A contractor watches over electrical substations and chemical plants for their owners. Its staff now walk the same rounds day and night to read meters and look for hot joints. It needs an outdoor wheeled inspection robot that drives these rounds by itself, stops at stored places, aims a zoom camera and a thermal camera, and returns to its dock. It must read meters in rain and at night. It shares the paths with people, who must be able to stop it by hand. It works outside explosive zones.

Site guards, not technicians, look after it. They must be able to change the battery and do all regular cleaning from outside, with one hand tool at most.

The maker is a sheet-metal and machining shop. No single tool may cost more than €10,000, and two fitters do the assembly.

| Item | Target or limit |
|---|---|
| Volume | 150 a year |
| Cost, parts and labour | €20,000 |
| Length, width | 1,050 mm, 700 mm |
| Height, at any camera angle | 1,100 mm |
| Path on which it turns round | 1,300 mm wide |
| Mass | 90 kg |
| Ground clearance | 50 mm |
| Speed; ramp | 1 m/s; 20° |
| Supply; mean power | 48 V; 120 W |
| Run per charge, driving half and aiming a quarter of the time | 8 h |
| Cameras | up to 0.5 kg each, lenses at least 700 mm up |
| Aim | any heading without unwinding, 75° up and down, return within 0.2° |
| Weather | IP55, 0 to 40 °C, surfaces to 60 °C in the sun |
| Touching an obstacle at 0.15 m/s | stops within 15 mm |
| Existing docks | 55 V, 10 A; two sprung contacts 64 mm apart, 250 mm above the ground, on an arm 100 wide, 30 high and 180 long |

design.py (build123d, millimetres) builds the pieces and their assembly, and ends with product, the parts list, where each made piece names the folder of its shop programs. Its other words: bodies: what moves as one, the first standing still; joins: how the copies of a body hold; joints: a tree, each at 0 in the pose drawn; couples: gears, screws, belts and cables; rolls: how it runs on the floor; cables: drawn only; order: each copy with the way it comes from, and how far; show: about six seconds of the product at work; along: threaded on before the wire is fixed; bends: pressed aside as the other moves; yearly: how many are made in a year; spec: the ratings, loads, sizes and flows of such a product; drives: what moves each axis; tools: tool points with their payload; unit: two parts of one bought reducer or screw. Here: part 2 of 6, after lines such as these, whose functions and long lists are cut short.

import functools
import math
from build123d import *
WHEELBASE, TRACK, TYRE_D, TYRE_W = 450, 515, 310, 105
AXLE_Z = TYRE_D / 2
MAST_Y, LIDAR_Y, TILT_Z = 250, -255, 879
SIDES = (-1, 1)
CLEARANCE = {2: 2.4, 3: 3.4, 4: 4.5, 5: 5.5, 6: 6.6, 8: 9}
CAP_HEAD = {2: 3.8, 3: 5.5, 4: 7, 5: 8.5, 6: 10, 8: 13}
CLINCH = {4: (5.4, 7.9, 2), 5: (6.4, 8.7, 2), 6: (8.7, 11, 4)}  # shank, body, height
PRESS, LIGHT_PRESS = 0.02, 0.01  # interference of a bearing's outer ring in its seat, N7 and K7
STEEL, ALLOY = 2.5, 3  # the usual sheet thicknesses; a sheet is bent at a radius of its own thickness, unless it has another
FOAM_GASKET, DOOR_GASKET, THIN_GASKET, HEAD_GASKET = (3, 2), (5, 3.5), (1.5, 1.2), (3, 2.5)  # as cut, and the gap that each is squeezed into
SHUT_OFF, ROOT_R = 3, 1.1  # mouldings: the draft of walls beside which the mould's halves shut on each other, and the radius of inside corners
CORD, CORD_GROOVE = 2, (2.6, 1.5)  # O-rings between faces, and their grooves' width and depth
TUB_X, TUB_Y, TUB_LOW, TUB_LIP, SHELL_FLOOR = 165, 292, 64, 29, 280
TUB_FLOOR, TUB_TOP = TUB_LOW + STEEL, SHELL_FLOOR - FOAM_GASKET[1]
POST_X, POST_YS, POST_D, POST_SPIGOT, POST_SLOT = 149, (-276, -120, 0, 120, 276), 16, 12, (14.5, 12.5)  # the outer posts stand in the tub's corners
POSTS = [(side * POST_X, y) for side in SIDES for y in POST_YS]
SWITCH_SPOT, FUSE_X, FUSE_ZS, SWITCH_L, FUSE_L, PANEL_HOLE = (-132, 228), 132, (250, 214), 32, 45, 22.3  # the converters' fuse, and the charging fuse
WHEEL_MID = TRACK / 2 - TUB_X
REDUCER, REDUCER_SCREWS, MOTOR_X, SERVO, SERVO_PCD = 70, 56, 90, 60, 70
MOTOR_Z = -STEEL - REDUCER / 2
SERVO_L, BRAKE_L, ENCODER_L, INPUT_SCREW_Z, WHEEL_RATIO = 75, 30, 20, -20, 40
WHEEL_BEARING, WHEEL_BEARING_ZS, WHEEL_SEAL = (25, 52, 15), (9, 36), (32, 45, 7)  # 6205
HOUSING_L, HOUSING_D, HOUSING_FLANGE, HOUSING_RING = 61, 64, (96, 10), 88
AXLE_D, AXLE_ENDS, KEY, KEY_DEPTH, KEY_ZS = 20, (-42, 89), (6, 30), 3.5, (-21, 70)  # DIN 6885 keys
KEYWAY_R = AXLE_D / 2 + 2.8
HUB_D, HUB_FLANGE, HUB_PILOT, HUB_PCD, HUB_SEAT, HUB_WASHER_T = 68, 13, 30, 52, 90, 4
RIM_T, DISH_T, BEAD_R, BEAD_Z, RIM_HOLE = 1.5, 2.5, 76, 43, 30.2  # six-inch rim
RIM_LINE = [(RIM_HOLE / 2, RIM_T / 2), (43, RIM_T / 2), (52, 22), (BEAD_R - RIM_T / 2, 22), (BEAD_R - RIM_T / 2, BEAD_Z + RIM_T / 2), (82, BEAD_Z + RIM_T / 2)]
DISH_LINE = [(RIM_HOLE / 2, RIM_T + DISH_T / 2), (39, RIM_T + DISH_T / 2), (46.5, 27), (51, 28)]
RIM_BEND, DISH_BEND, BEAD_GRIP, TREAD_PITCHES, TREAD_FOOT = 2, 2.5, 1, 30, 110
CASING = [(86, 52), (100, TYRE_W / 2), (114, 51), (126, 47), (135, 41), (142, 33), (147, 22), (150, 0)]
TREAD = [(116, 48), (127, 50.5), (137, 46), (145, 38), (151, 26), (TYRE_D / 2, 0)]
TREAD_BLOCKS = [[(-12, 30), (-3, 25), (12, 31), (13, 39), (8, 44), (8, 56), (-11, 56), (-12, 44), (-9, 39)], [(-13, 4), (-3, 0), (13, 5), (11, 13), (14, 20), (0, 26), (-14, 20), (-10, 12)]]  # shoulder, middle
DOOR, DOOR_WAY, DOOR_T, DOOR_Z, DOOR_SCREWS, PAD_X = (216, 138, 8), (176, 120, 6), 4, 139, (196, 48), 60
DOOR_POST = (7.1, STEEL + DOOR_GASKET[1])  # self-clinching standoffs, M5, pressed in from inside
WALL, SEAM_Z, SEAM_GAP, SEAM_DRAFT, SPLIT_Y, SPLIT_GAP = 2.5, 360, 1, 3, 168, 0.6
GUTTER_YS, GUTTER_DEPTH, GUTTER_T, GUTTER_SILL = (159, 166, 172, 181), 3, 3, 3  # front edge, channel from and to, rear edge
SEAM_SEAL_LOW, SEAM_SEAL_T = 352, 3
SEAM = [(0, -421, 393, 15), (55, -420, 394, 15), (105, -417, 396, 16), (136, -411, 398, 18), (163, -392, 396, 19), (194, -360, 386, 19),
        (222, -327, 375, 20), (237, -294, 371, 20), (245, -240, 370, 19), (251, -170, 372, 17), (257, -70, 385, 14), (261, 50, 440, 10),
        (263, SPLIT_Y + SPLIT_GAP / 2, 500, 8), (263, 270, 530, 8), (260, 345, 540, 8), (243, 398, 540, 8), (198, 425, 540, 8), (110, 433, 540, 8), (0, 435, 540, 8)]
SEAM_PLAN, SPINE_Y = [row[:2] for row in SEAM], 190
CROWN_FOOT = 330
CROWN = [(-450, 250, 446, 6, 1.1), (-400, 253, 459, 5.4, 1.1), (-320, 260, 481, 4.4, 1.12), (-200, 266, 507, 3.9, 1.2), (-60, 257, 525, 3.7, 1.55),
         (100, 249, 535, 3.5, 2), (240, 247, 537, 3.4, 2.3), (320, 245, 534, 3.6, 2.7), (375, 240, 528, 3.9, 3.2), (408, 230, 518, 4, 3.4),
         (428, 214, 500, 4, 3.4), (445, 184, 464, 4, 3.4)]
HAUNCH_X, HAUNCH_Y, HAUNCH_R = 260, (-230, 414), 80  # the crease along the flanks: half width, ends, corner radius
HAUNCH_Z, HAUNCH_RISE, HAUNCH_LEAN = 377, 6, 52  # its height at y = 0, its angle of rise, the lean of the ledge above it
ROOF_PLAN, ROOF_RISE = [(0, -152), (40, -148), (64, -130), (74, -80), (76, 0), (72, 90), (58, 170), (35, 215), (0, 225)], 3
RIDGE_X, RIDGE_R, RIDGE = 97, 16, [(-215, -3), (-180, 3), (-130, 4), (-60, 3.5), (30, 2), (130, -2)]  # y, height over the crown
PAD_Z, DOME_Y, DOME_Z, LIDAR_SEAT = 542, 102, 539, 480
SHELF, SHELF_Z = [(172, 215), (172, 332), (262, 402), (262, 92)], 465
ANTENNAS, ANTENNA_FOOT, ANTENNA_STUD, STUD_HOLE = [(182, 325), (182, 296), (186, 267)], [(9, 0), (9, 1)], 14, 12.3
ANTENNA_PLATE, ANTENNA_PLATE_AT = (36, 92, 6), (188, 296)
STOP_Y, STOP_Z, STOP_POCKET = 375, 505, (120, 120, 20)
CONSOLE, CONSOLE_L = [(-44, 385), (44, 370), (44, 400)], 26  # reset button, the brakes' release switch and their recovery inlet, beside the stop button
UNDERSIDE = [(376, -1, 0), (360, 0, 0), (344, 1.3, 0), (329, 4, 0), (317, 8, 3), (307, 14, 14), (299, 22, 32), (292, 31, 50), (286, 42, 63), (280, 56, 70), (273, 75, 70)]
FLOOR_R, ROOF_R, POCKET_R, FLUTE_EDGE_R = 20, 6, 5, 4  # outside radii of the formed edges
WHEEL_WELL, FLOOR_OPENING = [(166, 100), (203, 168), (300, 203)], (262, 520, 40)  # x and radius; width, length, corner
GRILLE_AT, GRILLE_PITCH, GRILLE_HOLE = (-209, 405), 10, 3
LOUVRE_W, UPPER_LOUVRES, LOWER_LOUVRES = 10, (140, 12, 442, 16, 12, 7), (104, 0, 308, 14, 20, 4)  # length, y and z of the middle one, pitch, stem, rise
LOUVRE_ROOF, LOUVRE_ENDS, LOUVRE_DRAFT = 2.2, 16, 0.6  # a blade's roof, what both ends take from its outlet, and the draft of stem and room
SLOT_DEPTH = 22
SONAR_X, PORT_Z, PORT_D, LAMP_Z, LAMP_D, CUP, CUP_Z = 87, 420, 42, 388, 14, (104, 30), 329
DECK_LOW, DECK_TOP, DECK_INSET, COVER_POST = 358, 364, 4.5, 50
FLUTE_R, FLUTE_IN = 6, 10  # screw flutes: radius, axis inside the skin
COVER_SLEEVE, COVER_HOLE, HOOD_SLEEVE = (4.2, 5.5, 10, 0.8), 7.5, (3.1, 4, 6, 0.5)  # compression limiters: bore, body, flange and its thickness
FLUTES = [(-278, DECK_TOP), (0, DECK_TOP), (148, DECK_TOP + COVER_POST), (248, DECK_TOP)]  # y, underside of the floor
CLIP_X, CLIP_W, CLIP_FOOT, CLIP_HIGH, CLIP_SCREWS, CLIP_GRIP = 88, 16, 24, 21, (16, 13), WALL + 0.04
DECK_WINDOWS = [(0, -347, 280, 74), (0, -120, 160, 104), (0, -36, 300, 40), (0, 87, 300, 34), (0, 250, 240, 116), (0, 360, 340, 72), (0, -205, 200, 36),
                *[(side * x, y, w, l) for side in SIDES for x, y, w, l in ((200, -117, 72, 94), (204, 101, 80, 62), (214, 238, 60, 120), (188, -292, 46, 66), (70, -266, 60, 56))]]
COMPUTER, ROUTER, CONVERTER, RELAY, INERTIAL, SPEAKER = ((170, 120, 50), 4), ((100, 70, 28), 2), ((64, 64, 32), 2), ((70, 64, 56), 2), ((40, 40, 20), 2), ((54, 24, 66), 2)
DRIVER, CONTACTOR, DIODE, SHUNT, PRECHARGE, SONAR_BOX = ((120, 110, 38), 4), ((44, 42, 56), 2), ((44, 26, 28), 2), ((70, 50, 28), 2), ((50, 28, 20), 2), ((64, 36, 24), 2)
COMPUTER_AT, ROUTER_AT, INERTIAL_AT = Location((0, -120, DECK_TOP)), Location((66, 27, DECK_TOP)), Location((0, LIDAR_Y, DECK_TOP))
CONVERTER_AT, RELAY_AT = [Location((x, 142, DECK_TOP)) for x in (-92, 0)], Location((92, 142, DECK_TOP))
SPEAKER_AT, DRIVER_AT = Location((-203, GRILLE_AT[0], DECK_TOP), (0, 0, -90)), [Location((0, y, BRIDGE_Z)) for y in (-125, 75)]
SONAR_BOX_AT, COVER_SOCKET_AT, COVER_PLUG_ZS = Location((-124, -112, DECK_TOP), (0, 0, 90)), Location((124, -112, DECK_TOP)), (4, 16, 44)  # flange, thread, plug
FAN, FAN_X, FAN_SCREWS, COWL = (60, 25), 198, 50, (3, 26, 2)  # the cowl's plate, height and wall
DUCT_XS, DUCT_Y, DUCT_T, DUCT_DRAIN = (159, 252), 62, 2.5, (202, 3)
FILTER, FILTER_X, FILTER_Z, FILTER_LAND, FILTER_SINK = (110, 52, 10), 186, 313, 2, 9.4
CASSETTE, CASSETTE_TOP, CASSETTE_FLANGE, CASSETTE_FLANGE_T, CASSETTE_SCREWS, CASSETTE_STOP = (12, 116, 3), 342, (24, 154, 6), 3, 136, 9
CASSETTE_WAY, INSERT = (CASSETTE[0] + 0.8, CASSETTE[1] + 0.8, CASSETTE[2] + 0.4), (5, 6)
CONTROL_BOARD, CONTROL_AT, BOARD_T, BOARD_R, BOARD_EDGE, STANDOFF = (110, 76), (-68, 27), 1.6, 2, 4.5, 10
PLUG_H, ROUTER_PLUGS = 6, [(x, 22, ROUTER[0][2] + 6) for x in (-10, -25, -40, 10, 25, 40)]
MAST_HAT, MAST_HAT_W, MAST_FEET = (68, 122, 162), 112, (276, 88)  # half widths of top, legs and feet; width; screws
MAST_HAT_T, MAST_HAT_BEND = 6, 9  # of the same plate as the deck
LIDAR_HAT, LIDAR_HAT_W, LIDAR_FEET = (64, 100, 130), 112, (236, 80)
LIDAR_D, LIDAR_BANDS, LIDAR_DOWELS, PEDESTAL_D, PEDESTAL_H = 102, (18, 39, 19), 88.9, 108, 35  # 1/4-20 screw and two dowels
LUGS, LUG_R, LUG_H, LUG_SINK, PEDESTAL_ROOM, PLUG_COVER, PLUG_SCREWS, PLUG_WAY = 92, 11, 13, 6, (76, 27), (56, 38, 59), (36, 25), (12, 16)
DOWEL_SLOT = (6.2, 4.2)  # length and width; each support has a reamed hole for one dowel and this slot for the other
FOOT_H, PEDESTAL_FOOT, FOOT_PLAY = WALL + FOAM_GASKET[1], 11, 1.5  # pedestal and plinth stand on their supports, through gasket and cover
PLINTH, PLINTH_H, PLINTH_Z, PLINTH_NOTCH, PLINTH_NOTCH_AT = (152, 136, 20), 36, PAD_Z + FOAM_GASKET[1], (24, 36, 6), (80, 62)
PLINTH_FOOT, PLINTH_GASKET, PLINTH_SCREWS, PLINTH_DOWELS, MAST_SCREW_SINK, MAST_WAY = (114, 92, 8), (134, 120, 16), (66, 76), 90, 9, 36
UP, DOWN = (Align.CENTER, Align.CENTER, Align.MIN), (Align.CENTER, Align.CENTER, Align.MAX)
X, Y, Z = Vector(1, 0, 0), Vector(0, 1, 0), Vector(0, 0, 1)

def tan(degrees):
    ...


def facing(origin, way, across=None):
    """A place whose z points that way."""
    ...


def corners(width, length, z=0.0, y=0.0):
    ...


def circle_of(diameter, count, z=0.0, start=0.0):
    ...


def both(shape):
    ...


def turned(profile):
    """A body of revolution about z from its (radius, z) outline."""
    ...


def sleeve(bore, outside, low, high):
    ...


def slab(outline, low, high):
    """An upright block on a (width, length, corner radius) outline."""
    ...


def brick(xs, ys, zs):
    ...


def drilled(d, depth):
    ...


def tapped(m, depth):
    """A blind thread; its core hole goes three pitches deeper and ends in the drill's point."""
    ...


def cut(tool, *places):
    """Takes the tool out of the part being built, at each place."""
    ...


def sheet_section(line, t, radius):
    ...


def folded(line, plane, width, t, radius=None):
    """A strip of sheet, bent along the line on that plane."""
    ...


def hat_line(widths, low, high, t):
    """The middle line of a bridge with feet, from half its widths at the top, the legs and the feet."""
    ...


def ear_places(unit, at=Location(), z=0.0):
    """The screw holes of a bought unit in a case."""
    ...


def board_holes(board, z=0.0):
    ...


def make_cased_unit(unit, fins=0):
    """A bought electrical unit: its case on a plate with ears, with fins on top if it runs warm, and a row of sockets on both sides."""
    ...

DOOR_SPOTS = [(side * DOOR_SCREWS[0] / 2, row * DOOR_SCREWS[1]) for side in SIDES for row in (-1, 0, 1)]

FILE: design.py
def make_door_gasket():
    """The door's standoffs pass through its holes and set its squeeze."""
    t = DOOR_GASKET[0]
    with BuildPart() as part:
        add(slab(DOOR, 0, t))
        cut(slab(DOOR_WAY, 0, t))
        cut(drilled(DOOR_POST[0] + 0.3, t), *[(*spot, t) for spot in DOOR_SPOTS])
    return part.part


# ---------------------------------------------------------------- Wheel drives
def motor_place(x=MOTOR_X):
    """On the motor's axis; z points from the reducer toward the encoder."""
    return facing((x, 0, MOTOR_Z), X, Y)


def make_reducer():
    with BuildPart() as part:
        add(slab((REDUCER, REDUCER, 4), -STEEL - REDUCER, -STEEL))
        add(sleeve(0, WHEEL_BEARING[1] - 0.05, -STEEL, 4))
        with Locations(motor_place()):
            add(sleeve(0, 62, REDUCER / 2 - MOTOR_X, -12))
            add(slab((SERVO, SERVO, 4), -12, 0))
        cut(drilled(50, 3.5), motor_place())  # takes the servo's spigot of 50
        cut(drilled(24, MOTOR_X), motor_place())
        cut(drilled(5, 12), *[motor_place() * Location(p) for p in circle_of(SERVO_PCD, 4, start=45)])
        cut(drilled(8, REDUCER), motor_place() * facing((REDUCER / 2, 0, INPUT_SCREW_Z), X))  # for the key of the input's set screw
        cut(drilled(36, 54), (0, 0, 4))
        cut(drilled(6, 15), *corners(REDUCER_SCREWS, REDUCER_SCREWS, -STEEL))
    return part.part


def keyway(low, high):
    return brick((0, KEYWAY_R), (-KEY[0] / 2, KEY[0] / 2), (low, high))


def make_reducer_output():
    with BuildPart() as part:
        add(sleeve(AXLE_D, 35.9, -48, 3))
        cut(keyway(-48, 3))
    return part.part


def make_reducer_input():
    with BuildPart() as part:
        add(turned([(0, 18.1 - MOTOR_X), (8, 18.1 - MOTOR_X), (11.95, 26 - MOTOR_X), (11.95, -5), (7, -5), (7, -32), (0, -32)]))
        cut(brick((0, 9.3), (-2.5, 2.5), (-32, -5)))
        cut(drilled(4, 12), facing((-12, 0, INPUT_SCREW_Z), -X))
    return part.part


def make_wheel_motor():
    """Frame 60 servo: spigot 50, four holes on 70."""
    with BuildPart() as part:
        add(slab((SERVO, SERVO, 4), 0, SERVO_L))
        with Locations((0, 0, 8)), GridLocations(SERVO, SERVO, 2, 2):
            add(slab((22, 22, 6), 0, SERVO_L), mode=Mode.SUBTRACT)
        Cylinder(49.98 / 2, 3, align=DOWN)
        add(facing((SERVO / 2, 0, SERVO_L - 15), X) * slab((16, 16, 2), 0, 10))
        cut(drilled(CLEARANCE[5], 8), *circle_of(SERVO_PCD, 4, 8, 45))
        cut(turned([(0, -3), (7.05, -3), (7.05, 14), (15.5, 14), (15.5, 62), (4.05, 62), (4.05, SERVO_L), (0, SERVO_L)]))
    return part.part


def make_wheel_rotor():
    end = SERVO_L + BRAKE_L + 12
    with BuildPart() as part:
        add(turned([(0, -30), (6.99, -30), (6.99, 14.1), (15, 14.1), (15, 61.9), (4, 61.9), (4, end), (0, end)]))
        add(brick((0, 9), (-2.5, 2.5), (-28, -8)))
    return part.part


def make_wheel_brake():
    return sleeve(8.1, 54, SERVO_L, SERVO_L + BRAKE_L)


def make_wheel_encoder():
    low = SERVO_L + BRAKE_L
    return turned([(4.05, low), (24, low), (24, low + ENCODER_L - 3), (21, low + ENCODER_L), (0, low + ENCODER_L), (0, low + 13), (4.05, low + 13)])


BEARING_END = WHEEL_BEARING_ZS[1] + WHEEL_BEARING[2]
HOUSING_SEAT_R = (WHEEL_BEARING[1] - PRESS) / 2
HOUSING_GROOVE = (55 / 2, WHEEL_BEARING_ZS[0] - 2.15, WHEEL_BEARING_ZS[0])  # for DIN 472, 52
HOUSING_PROFILE = [(HOUSING_SEAT_R + 0.5, 0), (HOUSING_RING / 2, 0), (HOUSING_RING / 2, CORD_GROOVE[1]), (HOUSING_FLANGE[0] / 2 - 0.5, CORD_GROOVE[1]),
                   (HOUSING_FLANGE[0] / 2, CORD_GROOVE[1] + 0.5), (HOUSING_FLANGE[0] / 2, HOUSING_FLANGE[1] - 1),
                   (HOUSING_FLANGE[0] / 2 - 1, HOUSING_FLANGE[1]), (HOUSING_D / 2, HOUSING_FLANGE[1]), (HOUSING_D / 2, HOUSING_L - 2), (HOUSING_D / 2 - 2, HOUSING_L),
                   (WHEEL_SEAL[1] / 2 + 0.5, HOUSING_L), (WHEEL_SEAL[1] / 2, HOUSING_L - 1), (WHEEL_SEAL[1] / 2, BEARING_END), (HOUSING_SEAT_R, BEARING_END),
                   (HOUSING_SEAT_R, 0.5)]


def make_bearing_housing():
    """Its O-ring lies round a step outside the screws."""
    with BuildPart() as part:
        add(turned(HOUSING_PROFILE))
        cut(sleeve(0, 2 * HOUSING_GROOVE[0], *HOUSING_GROOVE[1:]))
        cut(drilled(CLEARANCE[6], HOUSING_FLANGE[1]), *corners(REDUCER_SCREWS, REDUCER_SCREWS, HOUSING_FLANGE[1]))
    return part.part


AXLE_END_R, AXLE_SEAT_R = (AXLE_D - 0.03) / 2, (WHEEL_BEARING[0] + 0.01) / 2  # g6 ends, k5 seats
AXLE_PROFILE = [(0, AXLE_ENDS[0]), (AXLE_END_R - 1, AXLE_ENDS[0]), (AXLE_END_R, AXLE_ENDS[0] + 1), (AXLE_END_R, WHEEL_BEARING_ZS[0] - 2),
                (AXLE_SEAT_R - 0.5, WHEEL_BEARING_ZS[0] - 2), (AXLE_SEAT_R, WHEEL_BEARING_ZS[0] - 1), (AXLE_SEAT_R, WHEEL_BEARING_ZS[0] + WHEEL_BEARING[2]),
                (15.5, WHEEL_BEARING_ZS[0] + WHEEL_BEARING[2]), (15.5, WHEEL_BEARING_ZS[1]), (AXLE_SEAT_R, WHEEL_BEARING_ZS[1]), (AXLE_SEAT_R, BEARING_END - 1.5),
                (AXLE_SEAT_R - 0.5, BEARING_END - 0.5), (AXLE_END_R, BEARING_END - 0.5), (AXLE_END_R, AXLE_ENDS[1] - 1), (AXLE_END_R - 1, AXLE_ENDS[1]), (0, AXLE_ENDS[1])]
AXLE_THREAD = 20


def make_key():
    """Lies along z; its underside is at the floor of the axle's slot."""
    with BuildPart() as part:
        with BuildSketch(Plane.YZ.offset(AXLE_D / 2 - KEY_DEPTH)):
            SlotOverall(KEY[1], KEY[0], rotation=90)
        extrude(amount=KEY[0])
    return part.part


def make_axle():
    with BuildPart() as part:
        add(turned(AXLE_PROFILE))
        cut(make_key(), *[(0, 0, z) for z in KEY_ZS])
        cut(tapped(8, AXLE_THREAD), (0, 0, AXLE_ENDS[1]))
    return part.part


HUB_FACE = WHEEL_MID - RIM_T
HUB_END = WHEEL_MID + RIM_T + DISH_T
HUB_PROFILE = [(AXLE_D / 2 + 0.8, BEARING_END), (WHEEL_SEAL[0] / 2 - 0.6, BEARING_END), (WHEEL_SEAL[0] / 2, BEARING_END + 1.5), (WHEEL_SEAL[0] / 2, HUB_FACE - HUB_FLANGE - 5),
               (WHEEL_SEAL[0] / 2 + 5, HUB_FACE - HUB_FLANGE), (HUB_D / 2 - 1, HUB_FACE - HUB_FLANGE), (HUB_D / 2, HUB_FACE - HUB_FLANGE + 1), (HUB_D / 2, HUB_FACE - 1),
               (HUB_D / 2 - 1, HUB_FACE), (HUB_PILOT / 2, HUB_FACE), (HUB_PILOT / 2, HUB_END - 0.6), (HUB_PILOT / 2 - 0.6, HUB_END), (13, HUB_END), (13, HUB_SEAT),
               (AXLE_D / 2, HUB_SEAT), (AXLE_D / 2, BEARING_END + 0.8)]


def make_hub():
    with BuildPart() as part:
        add(turned(HUB_PROFILE))
        cut(keyway(BEARING_END, HUB_END))
        cut(drilled(6, HUB_FLANGE), *circle_of(HUB_PCD, 6, HUB_FACE, 30))
    return part.part


def make_hub_washer():
    """DIN 6340"""
    return sleeve(8.4, 23, 0, HUB_WASHER_T)


def spun_dish(line, t, radius):
    section = Plane.XZ * sheet_section(line, t, radius)
    with BuildPart() as part:
        revolve(section, axis=Axis.Z)
        with Locations(*circle_of(HUB_PCD, 6, start=30)):
            Hole(CLEARANCE[6] / 2)
    return part.part


def make_rim_half():
    return spun_dish(RIM_LINE, RIM_T, RIM_BEND)


def make_hub_dish():
    return spun_dish(DISH_LINE, DISH_T, DISH_BEND)


def tyre_body(bead, flank):
    """A ring from half its section: straight lines at the bead, then a curve over the flank to the middle of the crown."""
    other = lambda half: [(r, -z) for r, z in half]
    with BuildPart() as part:
        with BuildSketch(Plane.XZ):
            with BuildLine():
                Polyline(*other(flank[:1] + bead[::-1]), *bead, flank[0])
                Spline(*flank, *other(flank[-2::-1]))
            make_face()
        revolve(axis=Axis.Z)
    return part.part


def make_tyre():
    step, flange = math.pi * TYRE_D / TREAD_PITCHES, RIM_LINE[-1][0] + 0.5
    bead = [(BEAD_R - BEAD_GRIP, BEAD_Z - RIM_BEND - 0.5 - BEAD_GRIP), (BEAD_R + RIM_BEND + 0.5, BEAD_Z), (flange, BEAD_Z), (flange, TYRE_W / 2 - 2)]
    casing, tread = tyre_body(bead, CASING), tyre_body(bead[:1], TREAD)
    with BuildPart() as blocks:
        with BuildSketch(Plane.YZ.offset(TREAD_FOOT)):
            for flip in SIDES:
                for block, shift in zip(TREAD_BLOCKS, (step / 4, -step / 4)):
                    Polygon(*[(flip * (u + shift), flip * v) for u, v in block], align=None)
        extrude(amount=TYRE_D / 2 - TREAD_FOOT + 1)
        add(tread, mode=Mode.INTERSECT)
    with BuildPart() as part:
        add(casing)
        with PolarLocations(0, TREAD_PITCHES):
            add(blocks.part)
    return part.part


# ---------------------------------------------------------------- The skin
def ring(half, z, inset=0.0, spine=SPINE_Y):
    """A closed plan outline at height z from its left half, drawn in toward the middle line by one inset, or by one for each point. It starts between the covers."""
    insets = inset if isinstance(inset, list) else [inset] * len(half)
    side = [Vector(x, y, z) - Vector(x, y - max(-spine, min(spine, y))).normalized() * step for (x, y), step in zip(half, insets)]
    start = min(range(len(half)), key=lambda k: abs(half[k][1] - SPLIT_Y))
    return side[start:] + [Vector(-p.X, p.Y, z) for p in side[-2:0:-1]] + side[:start]


def hoop(row, along):
    """A closed spline through the points of a ring."""
    return Edge.make_spline(row + row[:1], tangents=[(row[1] - row[-1]) / (1 + along[1] - along[-2])] * 2, parameters=along, scale=False)


def arch(y, half, top, across, upward, lift=0.0):
    """One arch of the crown, as points at even steps from its left foot to its right."""
    fine = [Vector(half * math.cos(t) ** (2 / across), y, CROWN_FOOT + (top + lift - CROWN_FOOT) * math.sin(t) ** (2 / upward))
            for t in (math.pi / 2 * (1 - (1 - k / 300) ** 2) for k in range(300))] + [Vector(0, y, top + lift)]
    run = [0.0]
    for a, b in zip(fine, fine[1:]):
        run.append(run[-1] + (b - a).length)
    side = []
    for goal in (run[-1] * k / 10 for k in range(10)):
        i = max(k for k, s in enumerate(run) if s <= goal)
        side.append(fine[i] + (fine[i + 1] - fine[i]) * ((goal - run[i]) / (run[i + 1] - run[i])))
    return side + [fine[-1]] + [Vector(-p.X, p.Y, p.Z) for p in side[::-1]]


def spaced(points, closed):
    """Spline parameters that follow the distances between the points."""
    run = [0.0]
    for a, b in zip(points, points[1:] + points[:1] * closed):
        run.append(run[-1] + (b - a).length)
    return [s / run[-1] for s in run]


def lofted(rows, wall, closed=True):
    """A smooth solid through rows of points, or the room that lies one wall inside it. Open rows are closed by a line."""
    def heading(line, k, wraps):
        before, after = (line[k - 1], line[(k + 1) % len(line)]) if wraps else (line[max(k - 1, 0)], line[min(k + 1, len(line) - 1)])
        return sum((step.normalized() for step in (line[k] - before, after - line[k]) if step.length), Vector())

    along, ribs = spaced(rows[len(rows) // 2], closed), list(zip(*rows))
    normals = [[heading(row, j, closed).cross(heading(ribs[j], i, False)).normalized() for j in range(len(row))] for i, row in enumerate(rows)]
    middle = sum((p for row in rows for p in row), Vector()) / (len(rows) * len(ribs))
    inward = math.copysign(wall, sum(n.dot(middle - p) for row, ns in zip(rows, normals) for p, n in zip(row, ns)))
    for k in (0, -1):  # the two end rows stay flat
        flat = (rows[k][3] - rows[k][0]).cross(rows[k][9] - rows[k][0]).normalized()
        shift = flat * (sum(n.dot(flat) for n in normals[k]) / len(ribs))
        normals[k] = [shift + (n - flat * n.dot(flat)) * ((1 - n.dot(shift)) / (1 - n.dot(flat) ** 2)) for n in normals[k]]
    rows = [[p + n * inward for p, n in zip(row, ns)] for row, ns in zip(rows, normals)]
    return Solid.make_loft([Wire([hoop(row, along)] if closed else [Edge.make_spline(row, parameters=along), Edge.make_line(row[-1], row[0])]) for row in rows])


def between(rows, count):
    """Rows at even steps on a smooth curve through the given ones."""
    knots = spaced([Vector(row[0], *row[1:3]) for row in rows], False)
    lines = [Edge.make_spline([Vector(1000 * s, row[i]) for s, row in zip(knots, rows)], parameters=knots).geom_adaptor() for i in range(len(rows[0]))]
    return [tuple(line.Value(k / (count - 1)).Y() for line in lines) for k in range(count)]


@functools.cache
def crown(wall, lift=0.0):
    return lofted([arch(*row, lift) for row in between(CROWN, 34)], wall, closed=False)


def on_skin(body, start, way):
    """Where a line from start, running that way, first meets the body, and the normal there."""
    hits = [hit for face in body.faces() for hit in face.find_intersection_points(Axis(start, way))]
    return min((hit for hit in hits if (hit[0] - Vector(start)).dot(Vector(way)) > 0), key=lambda hit: (hit[0] - Vector(start)).length)


def drafted(sketch, z, down, up, lean, wall=0.0):
    """A body that has the sketch as its outline at height z and narrows upward by lean; wall takes that much off its sides."""
    with BuildPart() as part:
        with BuildSketch(Plane.XY.offset(z - down)):
            add(sketch)
            offset(amount=down * math.tan(math.radians(lean)) - wall / math.cos(math.radians(lean)))
        extrude(amount=down + up, taper=lean)
    return part.part


@functools.cache
def belt(wall):
    return lofted([ring(SEAM_PLAN, z, (z - SEAM_Z) * tan(SEAM_DRAFT)) for z in (344, 560)], wall)


@functools.cache
def upper_form(wall):
    """The covers' outside without pockets, or the room one wall inside it."""
    facets = lofted([ring(SEAM_PLAN, z, [(z - begins) * tan(lean) for *_, begins, lean in SEAM]) for z in (338, 565)], wall)
    roof = lofted([ring(ROOF_PLAN, 500, -25, 90), ring(ROOF_PLAN, 550, 15, 90)], wall)
    ledge = drafted(RectangleRounded(2 * HAUNCH_X, HAUNCH_Y[1] - HAUNCH_Y[0], HAUNCH_R), 0, 90, 45, HAUNCH_LEAN, wall)
    haunch = Pos(0, 0, HAUNCH_Z) * Rot(HAUNCH_RISE, 0, 0) * Pos(0, sum(HAUNCH_Y) / 2, 0) * ledge
    with BuildPart() as panel:
        add(crown(wall, ROOF_RISE) & roof)
        if wall < ROOF_R - 1:
            fillet(panel.faces().sort_by(Axis.Z)[-1].edges(), ROOF_R - wall)
    with BuildPart() as part:
        add(crown(wall))
        add(haunch)
        add(belt(wall), mode=Mode.INTERSECT)
        add(facets, mode=Mode.INTERSECT)
        add(panel.part)
    return part.part


def ridge(wall):
    """One of the two ridges beside the roof panel; both its ends dive into the crown."""
    spots = [on_skin(crown(0), (RIDGE_X, y, 700), (0, 0, -1))[0] + Vector(0, 0, rise - RIDGE_R) for y, rise in RIDGE]
    with BuildPart() as part:
        for spot in spots:
            with BuildSketch(Plane(spot, x_dir=(0, 0, -1), z_dir=(0, 1, 0))):
                Circle(RIDGE_R - wall)
        loft()
    return part.part


def hollow(outline, z, lean, wall):
    """A pocket with its floor at z, open upward; its sides lean out."""
    return Pos(0, 0, z) * drafted(outline, 0, 90, wall, lean, -wall).mirror(Plane.XY)


@functools.cache
def flute_places():
    """The screw flutes of the left flank: the middle of each floor's underside, and the way out of the skin."""
    found = [(on_skin(upper_form(0), (400, y, z + WALL), (-1, 0, 0)), z) for y, z in FLUTES]
    return [(Vector(p.X, p.Y, z) - Vector(n.X, n.Y).normalized() * FLUTE_IN, Vector(n.X, n.Y).normalized()) for (p, n), z in found]


def shelves(wall):
    """The pockets in which the antennas stand."""
    with BuildSketch() as shelf:
        Polygon(*SHELF, align=None)
        fillet(shelf.vertices(), 24)
    return both(hollow(shelf.sketch, SHELF_Z, 12, wall))


@functools.cache
def upper_skin(wall):
    """The covers' outside with its pads and pockets, or the room one wall inside it, which is the forming tool."""
    with BuildSketch() as seat:
        with Locations((0, LIDAR_Y - 37)):
            RectangleRounded(140, 200, 36)
    pads = [drafted(Pos(0, MAST_Y) * RectangleRounded(PLINTH[0] - 10, PLINTH[1] - 10, PLINTH[2]), PAD_Z, 14, -wall, 50, wall),
            drafted(Pos(0, DOME_Y) * Circle(23), DOME_Z, 10, -wall, 50, wall)]
    pockets = [*shelves(wall), hollow(seat.sketch, LIDAR_SEAT, 42, wall),
               hollow(Pos(0, STOP_Y + 30) * RectangleRounded(*STOP_POCKET), STOP_Z, 42, wall)]
    flute = hollow(Pos(20, 0) * SlotOverall(40 + 2 * FLUTE_R, 2 * FLUTE_R), WALL, SEAM_DRAFT, wall)
    flutes = [one for at, out in flute_places() for one in both(facing(at, Z, out) * flute)]
    form, ridges = upper_form(wall), both(ridge(wall))
    with BuildPart() as part:
        add(form)
        add(ridges)
        add(pads)
        add(pockets, mode=Mode.SUBTRACT)
        fillet(part.edges(Select.NEW), POCKET_R - wall)
        add(flutes, mode=Mode.SUBTRACT)
        fillet([edge for edge in part.edges(Select.NEW) if edge.length < 100], FLUTE_EDGE_R - wall)
    return part.part


@functools.cache
def lower_skin(wall):
    """The lower shell's outside with its wheel arches, or the room one wall inside it."""
    rows = [ring(SEAM_PLAN, z, [inset + tail * min(max((y - 170) / 230, 0), 1) for x, y in SEAM_PLAN]) for z, inset, tail in UNDERSIDE]
    with BuildPart() as well:
        with BuildSketch():
            Polygon(*WHEEL_WELL, (WHEEL_WELL[-1][0], WHEEL_WELL[0][1]), align=None)
            fillet(vertices().sort_by(Axis.Y)[-2], 16)
            offset(amount=wall)
        revolve(axis=Axis.X)
    wells = [Pos(0, y, AXLE_Z) * Rot(-90, 0, 0) * one for y in (-WHEELBASE / 2, WHEELBASE / 2) for one in both(well.part)]
    with BuildPart() as part:
        add(lofted(rows, wall))
        split(bisect_by=Plane.XY.offset(SHELL_FLOOR + wall))
        fillet(part.edges().group_by(Axis.Z)[0], FLOOR_R - wall)
        add(wells, mode=Mode.SUBTRACT)
        fillet(part.edges(Select.NEW), POCKET_R - wall)
    return part.part


def shelled(skin, *planes):
    """The wall between a skin and its room, trimmed to the front of each plane."""
    outer, inner, faces = skin(0), skin(WALL), []
    for plane in planes:
        outer, inner = outer.split(plane), inner.split(plane)
    rims = [[body.faces().filter_by(lambda face: face.geom_type == GeomType.PLANE and plane.contains(face.center()) and plane.contains(face.vertices()[0].center(), 0.01))
             for body in (outer, inner)] for plane in planes]
    for outside, inside in rims:
        faces += outside[0].cut(inside[0]).faces()
    cut = [face for pair in rims for found in pair for face in found]
    return Solid(Shell(faces + [face for body in (outer, inner) for face in body.faces() if face not in cut])).fix()


# ---------------------------------------------------------------- Shells and what is set into them
def skin_place(body, start, way):
    """The place on the skin that a line meets: z points out of the skin, x lies level, y points upward."""
    at, normal = on_skin(body, start, way)
    return facing(at, normal, Z.cross(normal))


def moved_onto(body, place, x, y):
    """The place shifted along the skin and sunk onto it, still facing the same way."""
    plane = Plane(place)
    return facing(on_skin(body, plane.from_local_coords((x, y, 30)), -plane.z_dir)[0], plane.z_dir, plane.x_dir)


def slot_place(start, way, width):
    """The middle of a level slot, as far out as its edge next to the seam."""
    edge = math.copysign(width / 2, SEAM_Z - start[2]) * Z
    at, normal = on_skin(upper_form(0) if start[2] > SEAM_Z else lower_skin(0), Vector(start) + edge, way)
    return facing(at - edge, (normal.X, normal.Y, 0), Z.cross(normal))


@functools.cache
def louvre_places(louvres):
    """Three blades on the right flank, then three on the left."""
    _, y, z, pitch, *_ = louvres
    return [slot_place((side * 400, y, z + row * pitch), -side * X, LOUVRE_W) for side in SIDES for row in (-1, 0, 1)]


@functools.cache
def cup_place():
    return slot_place((0, -600, CUP_Z), Y, CUP[1])


@functools.cache
def nose_place(x, z):
    return skin_place(upper_form(0), (x, -600, z), Y)


@functools.cache
def tail_place(x):
    """For the sonars and the camera that look astern"""
    return skin_place(upper_form(0), (x, 600, PORT_Z), -Y)


def sonar_places():
    """Two in the nose, two in the tail."""
    return [*[nose_place(side * SONAR_X, PORT_Z) for side in SIDES], *[tail_place(side * SONAR_X) for side in SIDES]]


@functools.cache
def grille_place():
    return skin_place(upper_form(0), (-400, *GRILLE_AT), X)


@functools.cache
def grille_places():
    """Nineteen holes in a hexagon."""
    spots = [(GRILLE_PITCH * (i + j / 2), GRILLE_PITCH * j * math.sqrt(3) / 2) for i in range(-2, 3) for j in range(-2, 3) if abs(i + j) < 3]
    return [moved_onto(upper_form(0), grille_place(), v, u) for u, v in spots]

@functools.cache
def clip_places():
    """Two clips behind the nose, two in the tail: x points out through the wall, which they touch."""
    hits = [on_skin(belt(WALL), (side * CLIP_X, end * 600, DECK_TOP + CLIP_SCREWS[1]), -end * Y) for end in SIDES for side in SIDES]
    outs = [Vector(normal.X, normal.Y).normalized() for _, normal in hits]
    return [facing(at - Z * CLIP_SCREWS[1] + out * (CLIP_SCREWS[1] * tan(SEAM_DRAFT) - 0.03), Z, out) for (at, _), out in zip(hits, outs)]


def clip_screw_place(out):
    """On a clip's screw, that far outside the clip."""
    return Location((-CLIP_SCREWS[1] * tan(SEAM_DRAFT), 0, CLIP_SCREWS[1]), (0, 90 - SEAM_DRAFT, 0)) * Location((0, 0, out))


def flute_screw_places(z=0.0):
    return [(side * at.X, at.Y, at.Z + z) for at, _ in flute_places() for side in SIDES]


def window(length, width):
    """Cuts a slot with round ends through the wall."""
    with BuildPart() as part:
        with BuildSketch():
            SlotOverall(length, width)
        extrude(amount=SLOT_DEPTH, both=True)
    return part.part


def port(d):
    """Cuts a round hole through the wall, from a place on the skin."""
    return sleeve(0, d, -WALL - 1 - d / 10, 0.5 + d / 10)


def front_cover_holes():
    """Diameters, each with its places."""
    screws = [clip * clip_screw_place(WALL) for clip in clip_places()[:2]] + flute_screw_places(WALL)[:6]
    return [(PORT_D, [nose_place(x, PORT_Z) for x in (-SONAR_X, 0, SONAR_X)]), (LAMP_D, [nose_place(0, LAMP_Z)]), (GRILLE_HOLE, grille_places()), (COVER_HOLE, screws),
            (STUD_HOLE, [(0, DOME_Y, DOME_Z)]), (PEDESTAL_FOOT + 2 * FOOT_PLAY, corners(LUGS, LUGS, LIDAR_SEAT, LIDAR_Y)),
            (4 + 2 * FOOT_PLAY, [(side * LIDAR_DOWELS / 2, LIDAR_Y, LIDAR_SEAT) for side in SIDES]), (MAST_WAY, [(0, LIDAR_Y, LIDAR_SEAT)])]


def rear_cover_holes():
    screws = [clip * clip_screw_place(WALL) for clip in clip_places()[2:]] + flute_screw_places(WALL)[6:]
    studs = [(side * x, y, SHELF_Z) for side in SIDES for x, y in ANTENNAS] + [(*spot, STOP_Z) for spot in CONSOLE]
    return [(COVER_HOLE, screws), (STUD_HOLE, studs), (PANEL_HOLE, [(0, STOP_Y, STOP_Z)]), (PORT_D, [tail_place(x) for x in (-SONAR_X, 0, SONAR_X)])]


def lower_shell_holes():
    drains = [skin_place(lower_skin(0), (side * DUCT_DRAIN[0], 0, 0), Z) for side in SIDES]
    return [(CLEARANCE[4], corners(2 * FILTER_X, CASSETTE_SCREWS, SHELL_FLOOR + WALL)), (DUCT_DRAIN[1], drains)]


def post_slot_places():
    """Each slot points at the lower shell's middle, so that the posts place it and leave it free to grow and shrink on the steel tub"""
    return [facing((*spot, SHELL_FLOOR), Z, Vector(spot)) for spot in POSTS]


PLINTH_WINDOW = (PLINTH_FOOT[0] + 2 * FOOT_PLAY, PLINTH_FOOT[1] + 2 * FOOT_PLAY, PLINTH_FOOT[2] + FOOT_PLAY)


@functools.cache
def make_front_cover():
    shell = shelled(upper_skin, Plane.XY.offset(SEAM_Z + SEAM_GAP / 2), Plane.XZ.offset(-SPLIT_Y))
    louvres, holes = louvre_places(UPPER_LOUVRES), front_cover_holes()
    with BuildPart() as part:
        add(shell)
        cut(window(UPPER_LOUVRES[0], LOUVRE_W), *louvres)
        for d, places in holes:
            cut(port(d), *places)
    return part.part


@functools.cache
def make_rear_cover():
    shell, holes = shelled(upper_skin, Plane.XY.offset(SEAM_Z + SEAM_GAP / 2), Plane.ZX.offset(SPLIT_Y + SPLIT_GAP)), rear_cover_holes()
    with BuildPart() as part:
        add(shell)
        cut(slab(PLINTH_WINDOW, -WALL - 1, 1), (0, MAST_Y, PAD_Z))
        for d, places in holes:
            cut(port(d), *places)
    return part.part


def make_lower_shell():
    shell, louvres, cup = shelled(lower_skin, Plane.YX.offset(SEAM_GAP / 2 - SEAM_Z)), louvre_places(LOWER_LOUVRES), cup_place()
    holes = lower_shell_holes()
    with BuildPart() as part:
        add(shell)
        cut(slab(FLOOR_OPENING, SHELL_FLOOR - 1, SHELL_FLOOR + WALL + 1))
        cut(slab(CASSETTE_WAY, SHELL_FLOOR - 1, SHELL_FLOOR + WALL + 1), *[(side * FILTER_X, 0) for side in SIDES])
        for d, places in holes:
            cut(port(d), *places)
        cut(window(*POST_SLOT), *post_slot_places())
        cut(window(LOWER_LOUVRES[0], LOUVRE_W), *louvres)
        cut(window(*CUP), cup)
    return part.part


def make_seam_tape():
    """Foam on the lower shell's rim, as it is squeezed."""
    rows = [ring(SEAM_PLAN, SEAM_Z - SEAM_GAP / 2, inset) for inset in (0.3, WALL)]
    outer, inner = (Wire([hoop(row, spaced(rows[0], True))]) for row in rows)
    with BuildPart() as part:
        extrude(Face(outer, [inner]), amount=SEAM_GAP, dir=Z)
    return part.part


def make_seam_seal():
    """Foam bonded inside the lower shell's rim; the deck's edge squeezes it by a third. It stands up behind the covers, so that water at the seam stays outside."""
    band = lambda inset, over: lofted([ring(SEAM_PLAN, z, inset + lean) for z, lean in ((SEAM_SEAL_LOW - over, 0.3), (DECK_TOP + over, 0))], 0)
    with BuildPart() as part:
        add(band(WALL + 0.1, 0))
        add(band(WALL + SEAM_SEAL_T, 1), mode=Mode.SUBTRACT)
    return part.part


@functools.cache
def under_joint(depth):
    """The room that lies that far under the covers' inner face, where the two meet."""
    wall = WALL + depth
    form, pockets = (upper_form(wall), shelves(wall)) if depth else (upper_skin(WALL), [])
    with BuildPart() as part:
        add(form)
        add(brick((-300, 300), (GUTTER_YS[0] - 2, GUTTER_YS[-1] + 2), (DECK_TOP - 2, 600)), mode=Mode.INTERSECT)
        add(pockets, mode=Mode.SUBTRACT)
    return part.part


def joint_layer(depths, ys, xs=(-300, 300), top=600):
    """What lies between two depths under the covers, from one y to another."""
    outside, inside = (under_joint(depth) for depth in depths)
    with BuildPart() as part:
        add(outside)
        add(brick(xs, ys, (DECK_TOP + 0.5, top)), mode=Mode.INTERSECT)
        add(inside, mode=Mode.SUBTRACT)
    return part.part


@functools.cache
def make_left_gutter():
    """Bonded under the rear cover with an elastic adhesive, and to its fellow at the crown. It laps under the front cover and carries its seal;
    the channel behind the seal leads what passes the joint down to a sill, and out at the foot of the joint."""
    (front, seal, land, rear), xs = GUTTER_YS, (0, 300)
    strip, floor = joint_layer((0, GUTTER_DEPTH + GUTTER_T), (front, rear), xs), under_joint(GUTTER_DEPTH)
    with BuildPart() as rebate:
        add(brick((-1, 301), (front - 1, seal), (DECK_TOP, 601)))
        add(brick((-1, 301), (seal, land), (DECK_TOP + GUTTER_SILL, 601)))
        add(floor, mode=Mode.SUBTRACT)
    with BuildPart() as part:
        add(strip)
        add(rebate.part, mode=Mode.SUBTRACT)
    return part.part


def make_right_gutter():
    gutter = make_left_gutter()
    with BuildPart() as part:
        add(gutter)
        mirror(about=Plane.YZ, mode=Mode.REPLACE)
    return part.part


def make_cover_tape():
    """Foam on the gutters' lip, as the front cover presses it down."""
    return joint_layer((0, GUTTER_DEPTH), GUTTER_YS[:2])


def duct_walls(low, high, end):
    """Three walls round the left fan and the louvres under it, out as far as end."""
    with BuildPart() as part:
        add(brick((DUCT_XS[0], end), (-DUCT_Y, DUCT_Y), (low, high)))
        cut(brick((DUCT_XS[0] + DUCT_T, end), (DUCT_T - DUCT_Y, DUCT_Y - DUCT_T), (low, high)))
    return part.part


@functools.cache
def make_left_duct():
    """Bonded into the lower shell and sealed to the deck. The cassette's sleeve and the roof beside it part the louvres from the fan, so that it draws only through the filter."""
    room, walls = lower_skin(WALL), duct_walls(SHELL_FLOOR, DECK_LOW - FOAM_GASKET[1], 300)
    floor, roof, half = SHELL_FLOOR + WALL, CASSETTE_TOP + 0.5, CASSETTE_WAY[0] / 2 + DUCT_T
    screws = [(FILTER_X, side * CASSETTE_SCREWS / 2) for side in SIDES]
    with BuildPart() as part:
        add(walls)
        add(brick((FILTER_X - half, FILTER_X + half), (-DUCT_Y, DUCT_Y), (SHELL_FLOOR, roof)))
        add(brick((FILTER_X - half, 300), (-DUCT_Y, DUCT_Y), (roof, roof + DUCT_T)))
        add(Pos(FILTER_X, 0) * slab((2 * half, CASSETTE_FLANGE[1], CASSETTE_FLANGE[2]), SHELL_FLOOR, floor + INSERT[1] + 4))
        add(room, mode=Mode.INTERSECT)
        cut(brick((DUCT_XS[1], 300), (-DUCT_Y, DUCT_Y), (SEAM_SEAL_LOW, DECK_LOW)))
        cut(slab(CASSETTE_WAY, SHELL_FLOOR, roof), (FILTER_X, 0))
        with Locations((FILTER_X, 0, FILTER_Z)):
            Box(2 * half, FILTER[0] - 2 * FILTER_LAND, FILTER[1] - 2 * FILTER_LAND, mode=Mode.SUBTRACT)
        cut(sleeve(0, INSERT[0], floor, floor + INSERT[1] + 2), *screws)
    return part.part


def make_right_duct():
    duct = make_left_duct()
    with BuildPart() as part:
        add(duct)
        mirror(about=Plane.YZ, mode=Mode.REPLACE)
    return part.part


def make_duct_tape():
    """Foam on a duct's rim, as the deck presses it down."""
    return duct_walls(DECK_LOW - FOAM_GASKET[1], DECK_LOW, DUCT_XS[1])


CASSETTE_SEAT, CASSETTE_SPOTS = SHELL_FLOOR - THIN_GASKET[1], [(0, side * CASSETTE_SCREWS / 2) for side in SIDES]


def make_filter_cassette():
    """Its pad lies against three ribs, open toward +x. Two stops set the gasket's squeeze, and a fin underneath pulls it out."""
    (length, height, _), low = FILTER, CASSETTE_SEAT - CASSETTE_FLANGE_T
    with BuildPart() as part:
        add(slab(CASSETTE, CASSETTE_SEAT, CASSETTE_TOP))
        chamfer(part.edges().group_by(Axis.Z)[-1], 1)
        add(slab(CASSETTE_FLANGE, low, CASSETTE_SEAT))
        add(slab((4, length / 2, 1.5), low - 10, low))
        with Locations(*CASSETTE_SPOTS):
            add(sleeve(0, CASSETTE_STOP, CASSETTE_SEAT, SHELL_FLOOR))
        cut(sleeve(0, CLEARANCE[4], low, SHELL_FLOOR), *CASSETTE_SPOTS)
        with Locations((CASSETTE[0] / 2 - FILTER_SINK / 2, 0, FILTER_Z)):
            Box(FILTER_SINK, length, height, mode=Mode.SUBTRACT)
        with Locations((0, 0, FILTER_Z)), GridLocations(0, (length - FILTER_LAND) / 4, 1, 4):
            Box(CASSETTE[0], (length - 5 * FILTER_LAND) / 4, height - 2 * FILTER_LAND, mode=Mode.SUBTRACT)
    return part.part


def make_cassette_gasket():
    t = THIN_GASKET[0]
    with BuildPart() as part:
        add(slab(CASSETTE_FLANGE, 0, t))
        cut(slab(CASSETTE_WAY, 0, t))
        cut(sleeve(0, CASSETTE_STOP + 0.5, 0, t), *CASSETTE_SPOTS)
    return part.part


def make_lower_filter():
    """A little larger than its pocket in the cassette. It stands a little proud, and its rim brushes the duct's sleeve, so that no air passes round it."""
    length, height, t = FILTER
    with BuildPart() as part:
        with Locations((CASSETTE[0] / 2 - FILTER_SINK + t / 2, 0, FILTER_Z)):
            Box(t, length + 0.8, height + 0.8)
    return part.part


def louvre_body(louvres):
    length, *_, stem, rise = louvres
    with BuildPart() as part:
        with BuildSketch() as outline:
            SlotOverall(length - 0.2, LOUVRE_W - 0.2)
        extrude(amount=rise, taper=SHUT_OFF)
        extrude(outline.sketch, amount=-stem, taper=LOUVRE_DRAFT)
        fillet(part.edges().group_by(Axis.Z)[-1], 3.8)
    return part.part


def louvre_room(louvres, wall=2):
    """Air passes out through the blade and leaves it downward, under its roof."""
    length, *_, stem, rise = louvres
    height = stem + rise - LOUVRE_ROOF
    with BuildPart() as part:
        with BuildSketch(Plane.XY.offset(-stem)):
            SlotOverall(length - 2 * wall, LOUVRE_W - 2 * wall)
        extrude(amount=height, taper=LOUVRE_DRAFT)
        fillet(part.edges().group_by(Axis.Z)[-1], ROOT_R)
        with BuildSketch(Plane(origin=(0, 0, -stem), x_dir=X, z_dir=-Y)):
            Trapezoid(length - LOUVRE_ENDS, height, 90 - LOUVRE_DRAFT, align=(Align.CENTER, Align.MIN))
        extrude(amount=LOUVRE_W)
    return part.part


def louvre_blade(louvres):
    """A rounded bar on a stem that is bonded into its slot."""
    body, room = louvre_body(louvres), louvre_room(louvres)
    with BuildPart() as part:
        add(body)
        cut(room)
    return part.part


def make_upper_louvre():
    return louvre_blade(UPPER_LOUVRES)


def make_lower_louvre():
    return louvre_blade(LOWER_LOUVRES)


def make_upper_filter():
    """Keeps insects and spray out of an outlet. It is a little larger than the blade's stem, into which it is pushed from inside."""
    body, room, stem = louvre_body(UPPER_LOUVRES), louvre_room(UPPER_LOUVRES, 1.6), UPPER_LOUVRES[4]
    with BuildPart() as part:
        add(body)
        add(room, mode=Mode.INTERSECT)
        add(brick((-100, 100), (-LOUVRE_W, LOUVRE_W), (-stem, 0)), mode=Mode.INTERSECT)
    return part.part


def make_grille_vent():
    """A membrane on a foam ring, as it is stuck on to the curved wall behind the speaker's holes."""
    room = grille_place().inverse() * upper_form(WALL)
    with BuildPart() as part:
        add(turned([(0, -10), (27, -10), (27, 0), (23, 0), (23, -9.5), (0, -9.5)]))
        add(room, mode=Mode.INTERSECT)
    return part.part


PORT_R = PORT_D / 2 - 0.05
PORT_DISH = [(0, -6), (PORT_R + 2, -6), (PORT_R + 2, -WALL - 1.4), (PORT_R, -WALL - 1.4), (PORT_R, -0.2), (PORT_R - 1, -0.2), (PORT_R - 4.5, -3), (0, -3)]
SONAR_AT, SONAR_D = Location((0, -7.5, 7), (28, 0, 0)), 16  # the sensor's face, in its cone
SONAR_MOUTH_AT, SONAR_MOUTH = Location((0, -9, 9.5), (50, 0, 0)), (21, 25)
NOSE_CAMERA_AT, CAMERA_BOSS = Location((0, 1, -3), (35, 0, 0)), (22, 26)


def make_sonar_cone():
    """Points the sensor below level, under a slanted mouth that keeps rain off it; it is bonded into its port from behind."""
    with BuildPart() as mouth:
        with BuildSketch(SONAR_AT * Pos(0, 0, -2)):
            Circle(SONAR_D / 2 + 0.05)
        with BuildSketch(SONAR_MOUTH_AT):
            Circle(SONAR_MOUTH[0] / 2)
        loft()
    with BuildPart() as part:
        add(turned(PORT_DISH))
        with BuildSketch(Plane.XY.offset(-3)):
            Circle(PORT_R - 4.5)
        with BuildSketch(SONAR_MOUTH_AT):
            Circle(SONAR_MOUTH[1] / 2)
        loft()
        add(SONAR_AT * sleeve(0, SONAR_D + 4, -15, -6))
        cut(mouth.part)
        cut(turned([(0, -2), (SONAR_D / 2 + 0.05, -2), (SONAR_D / 2 + 0.05, -13), (4, -13), (4, -40), (0, -40)]), SONAR_AT)
    return part.part


def make_sonar():
    return turned([(0, -13), (SONAR_D / 2, -13), (SONAR_D / 2, -2), (SONAR_D / 2 - 1.5, -2), (SONAR_D / 2 - 1.5, -3), (0, -3)])


LENS_SEAT = [(0, 3), (6, 3), (6, -2), (7.05, -2), (7.05, -14), (0, -14)]


def make_camera_bezel():
    """Tips the camera toward the ground ahead: its boss stands out as a brow above the lens, and sinks into the dish below it."""
    pocket, boss = CAMERA_BOSS
    with BuildPart() as part:
        add(NOSE_CAMERA_AT * sleeve(0, boss, -2, boss / 2))
        split(bisect_by=Plane.XY.offset(-4), keep=Keep.BOTTOM)
        add(turned(PORT_DISH))
        add(NOSE_CAMERA_AT * turned([(0, -14), (9, -14), (9, -9), (boss / 2, -7), (boss / 2, 1), (0, 1)]))
        cut(sleeve(0, pocket, 0, boss), NOSE_CAMERA_AT)
        cut(turned(LENS_SEAT), NOSE_CAMERA_AT)
    return part.part


def make_tail_bezel():
    """Holds the docking camera square to the tail"""
    with BuildPart() as part:
        add(turned(PORT_DISH))
        add(turned([(0, -14), (10, -14), (10, -6), (14, -3), (11, 2), (9.5, 2), (7, 0), (0, 0)]))
        cut(turned(LENS_SEAT))
    return part.part


def make_port_camera():
    with BuildPart() as part:
        add(turned([(0, -16), (7, -16), (7, -2), (5.9, -2), (5.9, -0.8), (0, 0)]))
        add(slab((26, 26, 3), -28, -16))
    return part.part


CUP_DEPTH = 19


def make_nose_cup():
    """Its rim lies flush with the skin; the range sensor looks through its floor."""
    flush = cup_place().inverse() * lower_skin(0)
    with BuildPart() as part:
        with BuildSketch(Plane.XY.offset(-CUP_DEPTH - WALL)):
            SlotOverall(CUP[0] - 0.1, CUP[1] - 0.1)
        extrude(amount=CUP_DEPTH + 10)
        add(flush, mode=Mode.INTERSECT)
        with BuildSketch(Plane.XY.offset(-CUP_DEPTH)):
            SlotOverall(CUP[0] - 8, CUP[1] - 8)
        extrude(amount=CUP_DEPTH + 10, taper=-8, mode=Mode.SUBTRACT)
        cut(port(STUD_HOLE), (0, 0, -CUP_DEPTH))
    return part.part


def studded(outline, length=10):
    """A panel unit: its body above z = 0, an M12 x 1 stud below."""
    return turned([(0, -length), (6, -length), (6, 0), *outline])


def make_range_sensor():
    return studded([(8, 0), (8, 3), (0, 3)], 30)


def make_black_antenna():
    return studded([*ANTENNA_FOOT, (7.5, 1), (7.5, 16), (6.5, 18), (6.5, 168), (7.5, 168), (7.5, 181), (6.5, 182), (0, 182)], ANTENNA_STUD)


def make_white_antenna():
    return studded([*ANTENNA_FOOT, (7.2, 1), (7.2, 24), (8, 24), (8, 39), (6, 40), (6, 194), (5, 195), (0, 195)], ANTENNA_STUD)


def make_antenna_plate():
    """Ground plane under a shelf of the rear cover; it spreads a knock on an antenna."""
    with BuildPart() as part:
        add(Pos(*ANTENNA_PLATE_AT) * slab(ANTENNA_PLATE, -ALLOY / 2, ALLOY / 2))
        cut(drilled(STUD_HOLE, ALLOY), *[(*spot, ALLOY / 2) for spot in ANTENNAS])
    return part.part


def make_microphone_dome():
    with BuildPart() as part:
        with Locations((0, 0, 16)):
            Sphere(22, arc_size1=-35, align=None)
        add(studded([(19, 0), (19, 5), (0, 5)]))
    return part.part


def make_stop_button():
    return turned([(0, -40), (11, -40), (11, 0), (15, 0), (15, 8), (9, 10), (9, 18), (20, 20), (20, 27), (14, 32), (0, 34)])


def make_status_lamp():
    """Its lens lies in a dished bezel."""
    r = LAMP_D / 2 - 0.03
    return turned([(0, -16), (r, -16), (r, -0.1), (r - 0.8, -0.1), (2.5, -2.5), (0, -1.5)])


# ---------------------------------------------------------------- Deck and supports
def deck_units():
    return [(COMPUTER, COMPUTER_AT), (ROUTER, ROUTER_AT), (CONVERTER, CONVERTER_AT[0]), (CONVERTER, CONVERTER_AT[1]), (RELAY, RELAY_AT), (INERTIAL, INERTIAL_AT), (SPEAKER, SPEAKER_AT),
            (SONAR_BOX, SONAR_BOX_AT)]


def fan_screw_places(z):
    return [(side * FAN_X + corner * FAN_SCREWS / 2, corner * FAN_SCREWS / 2, z) for side in SIDES for corner in SIDES]


def make_deck():
    """Its edge follows the seam in arcs, and presses the seal against both shells."""
    row = ring(SEAM_PLAN, 0, DECK_INSET)
    along = spaced(row, True)
    edge = hoop(row, along).geom_adaptor()
    rim = [Vector(edge.Value(a + (b - a) * k / 4)) for a, b in zip(along, along[1:]) for k in range(4)] + row[:1]
    fours = [*[(x, y, DECK_TOP) for x, y, _ in flute_screw_places()], *fan_screw_places(DECK_TOP), *[clip * Location((-CLIP_SCREWS[0], 0, 0)) for clip in clip_places()],
             *[p for unit, at in deck_units() for p in ear_places(unit, at)]]
    with BuildPart() as part:
        with BuildSketch(Plane.XY.offset(DECK_LOW)):
            with BuildLine():
                for k in range(0, len(rim) - 1, 2):
                    ThreePointArc(*rim[k:k + 3])
            make_face()
            for x, y, width, length in DECK_WINDOWS:
                with Locations((x, y)):
                    RectangleRounded(width, length, 10, mode=Mode.SUBTRACT)
            with GridLocations(2 * FAN_X, 0, 2, 1):
                Circle(FAN[0] / 2 - 2, mode=Mode.SUBTRACT)
        extrude(amount=DECK_TOP - DECK_LOW)
        for d, places in ((CLEARANCE[6], [(*spot, DECK_TOP) for spot in POSTS]), (4, fours), (PANEL_HOLE, [COVER_SOCKET_AT]),
                          (6, corners(*MAST_FEET, DECK_TOP, MAST_Y) + corners(*LIDAR_FEET, DECK_TOP, LIDAR_Y)),
                          (3, [Vector(p) + Vector(CONTROL_AT) for p in board_holes(CONTROL_BOARD, DECK_TOP)])):
            cut(drilled(d, DECK_TOP - DECK_LOW), *places)
    return part.part


POST_L, POST_SHOULDER, POST_STUD, POST_THREAD = DECK_LOW - TUB_TOP, SHELL_FLOOR + WALL - TUB_TOP, 7, 12
POST_PROFILE = [(0, -POST_STUD), (2.4, -POST_STUD), (3, 0.6 - POST_STUD), (3, 0), (POST_SPIGOT / 2 - 0.3, 0), (POST_SPIGOT / 2, 0.3), (POST_SPIGOT / 2, POST_SHOULDER),
                (POST_D / 2, POST_SHOULDER), (POST_D / 2, POST_L - 0.5), (POST_D / 2 - 0.5, POST_L), (0, POST_L)]


def make_deck_post():
    """Its spigot lands on the tub's steel, and its shoulder holds the lower shell down on the gasket. A bar through the cross hole tightens it."""
    with BuildPart() as part:
        add(turned(POST_PROFILE))
        cut(tapped(6, POST_THREAD), (0, 0, POST_L))
        cut(drilled(5, POST_D), facing((POST_D / 2, 0, POST_L / 2), X))
    return part.part


MAST_SUPPORT_LINE = hat_line(MAST_HAT, DECK_TOP, PAD_Z - WALL, MAST_HAT_T)
LIDAR_SUPPORT_LINE = hat_line(LIDAR_HAT, DECK_TOP, LIDAR_SEAT - WALL, ALLOY)
DECK_SCREW_WAY = CAP_HEAD[6] + 1.5


def support(line, width, t, feet, dowels, *holes, radius=None):
    """A bridge from the deck up to the cover's underside, so that the cover carries nothing. The holes in its top are diameters, each with its spots.
    One dowel's hole places what stands on it; the other's slot points at that hole, and sets only the heading."""
    top, (knee, foot) = line[3][1] + t / 2, (Vector(u, 0, v) for u, v in line[3:5])
    leg = facing((knee + foot) / 2, (foot - knee).cross(Y), Y)
    with BuildPart() as part:
        add(folded(line, Plane.XZ, width, t, radius))
        cut(drilled(CLEARANCE[6], t), *corners(*feet, DECK_TOP + t))
        for d, spots in holes:
            cut(drilled(d, t), *[Vector(spot) + top * Z for spot in spots])
        cut(drilled(4, t), (dowels / 2, 0, top))
        with BuildSketch(Plane.XY.offset(top)), Locations((-dowels / 2, 0)):
            SlotOverall(*DOWEL_SLOT)
        extrude(amount=-t, mode=Mode.SUBTRACT)
        add(both(leg * slab((width - 50, (foot - knee).length - 70, 15), -t, t)), mode=Mode.SUBTRACT)
    return part.part


def make_mast_support():
    """Each foot stands over a deck post, and has a hole for the head of its screw."""
    with BuildPart() as part:
        add(support(MAST_SUPPORT_LINE, MAST_HAT_W, MAST_HAT_T, MAST_FEET, PLINTH_DOWELS, (CLEARANCE[6], corners(*PLINTH_SCREWS)), (MAST_WAY, [(0, 0)]), radius=MAST_HAT_BEND))
        cut(drilled(DECK_SCREW_WAY, MAST_HAT_T), *[(side * POST_X, POST_YS[-1] - MAST_Y, DECK_TOP + MAST_HAT_T) for side in SIDES])
    return part.part


def make_lidar_support():
    return support(LIDAR_SUPPORT_LINE, LIDAR_HAT_W, ALLOY, LIDAR_FEET, LIDAR_DOWELS, (CLINCH[5][0], corners(LUGS, LUGS)), (STUD_HOLE, [(0, 0)]))


CLIP_BACK = STEEL / 2 * math.hypot(1, tan(SEAM_DRAFT))
CLIP_LINE = [(-CLIP_FOOT, STEEL / 2), *[(-CLIP_BACK - z * tan(SEAM_DRAFT), z) for z in (STEEL / 2, CLIP_HIGH)]]


def make_cover_clip():
    with BuildPart() as part:
        add(folded(CLIP_LINE, Plane.XZ, CLIP_W, STEEL))
        cut(drilled(CLEARANCE[4], STEEL), (-CLIP_SCREWS[0], 0, STEEL))
        cut(drilled(CLINCH[4][0], STEEL + 1), clip_screw_place(0.5))
    return part.part


def make_fan():
    size, height = FAN
    with BuildPart() as part:
        add(slab((size, size, 4), 0, height))
        cut(sleeve(26, size - 4, 0, height))
        with Locations((0, 0, height / 2)), PolarLocations(size / 3, 7):
            Box(17, 15, 1.2, rotation=(40, 0, 0))
        cut(drilled(CLEARANCE[4], height), *corners(FAN_SCREWS, FAN_SCREWS, height))
    return part.part


def make_fan_cowl():
    """Turns the left fan's air toward -x, over the deck, before it leaves by the upper louvres."""
    (plate, height, wall), r = COWL, FAN[0] / 2 - 1
    with BuildPart() as part:
        add(turned([(0, plate), (r, plate), (r, height - 10), (r - 10, height), (0, height)]))
        cut(brick((-r, -6), (-r, r), (plate, height)))
        add(slab((FAN[0], FAN[0], 4), 0, plate))
        cut(turned([(0, 0), (r - wall, 0), (r - wall, height - 11), (r - 11, height - wall), (0, height - wall)]))
        cut(drilled(CLEARANCE[4], plate), *corners(FAN_SCREWS, FAN_SCREWS, plate)[::3])
    return part.part


def make_cover_socket():
    flange, top, _ = COVER_PLUG_ZS
    return turned([(0, -20), (11, -20), (11, 0), (15, 0), (15, flange), (10, flange), (10, top), (0, top)])


def make_cover_plug():
    """Gathers the front cover's five leads."""
    flange, thread_end, top = COVER_PLUG_ZS
    return turned([(10, flange + 2), (13, flange + 2), (13, 24), (11, 26), (11, top - 4), (8, top), (0, top), (0, thread_end), (10, thread_end)])


def make_router():
    with BuildPart() as part:
        add(make_cased_unit(ROUTER))
        with Locations(*ROUTER_PLUGS):
            Cylinder(3.2, 6, align=DOWN)
    return part.part
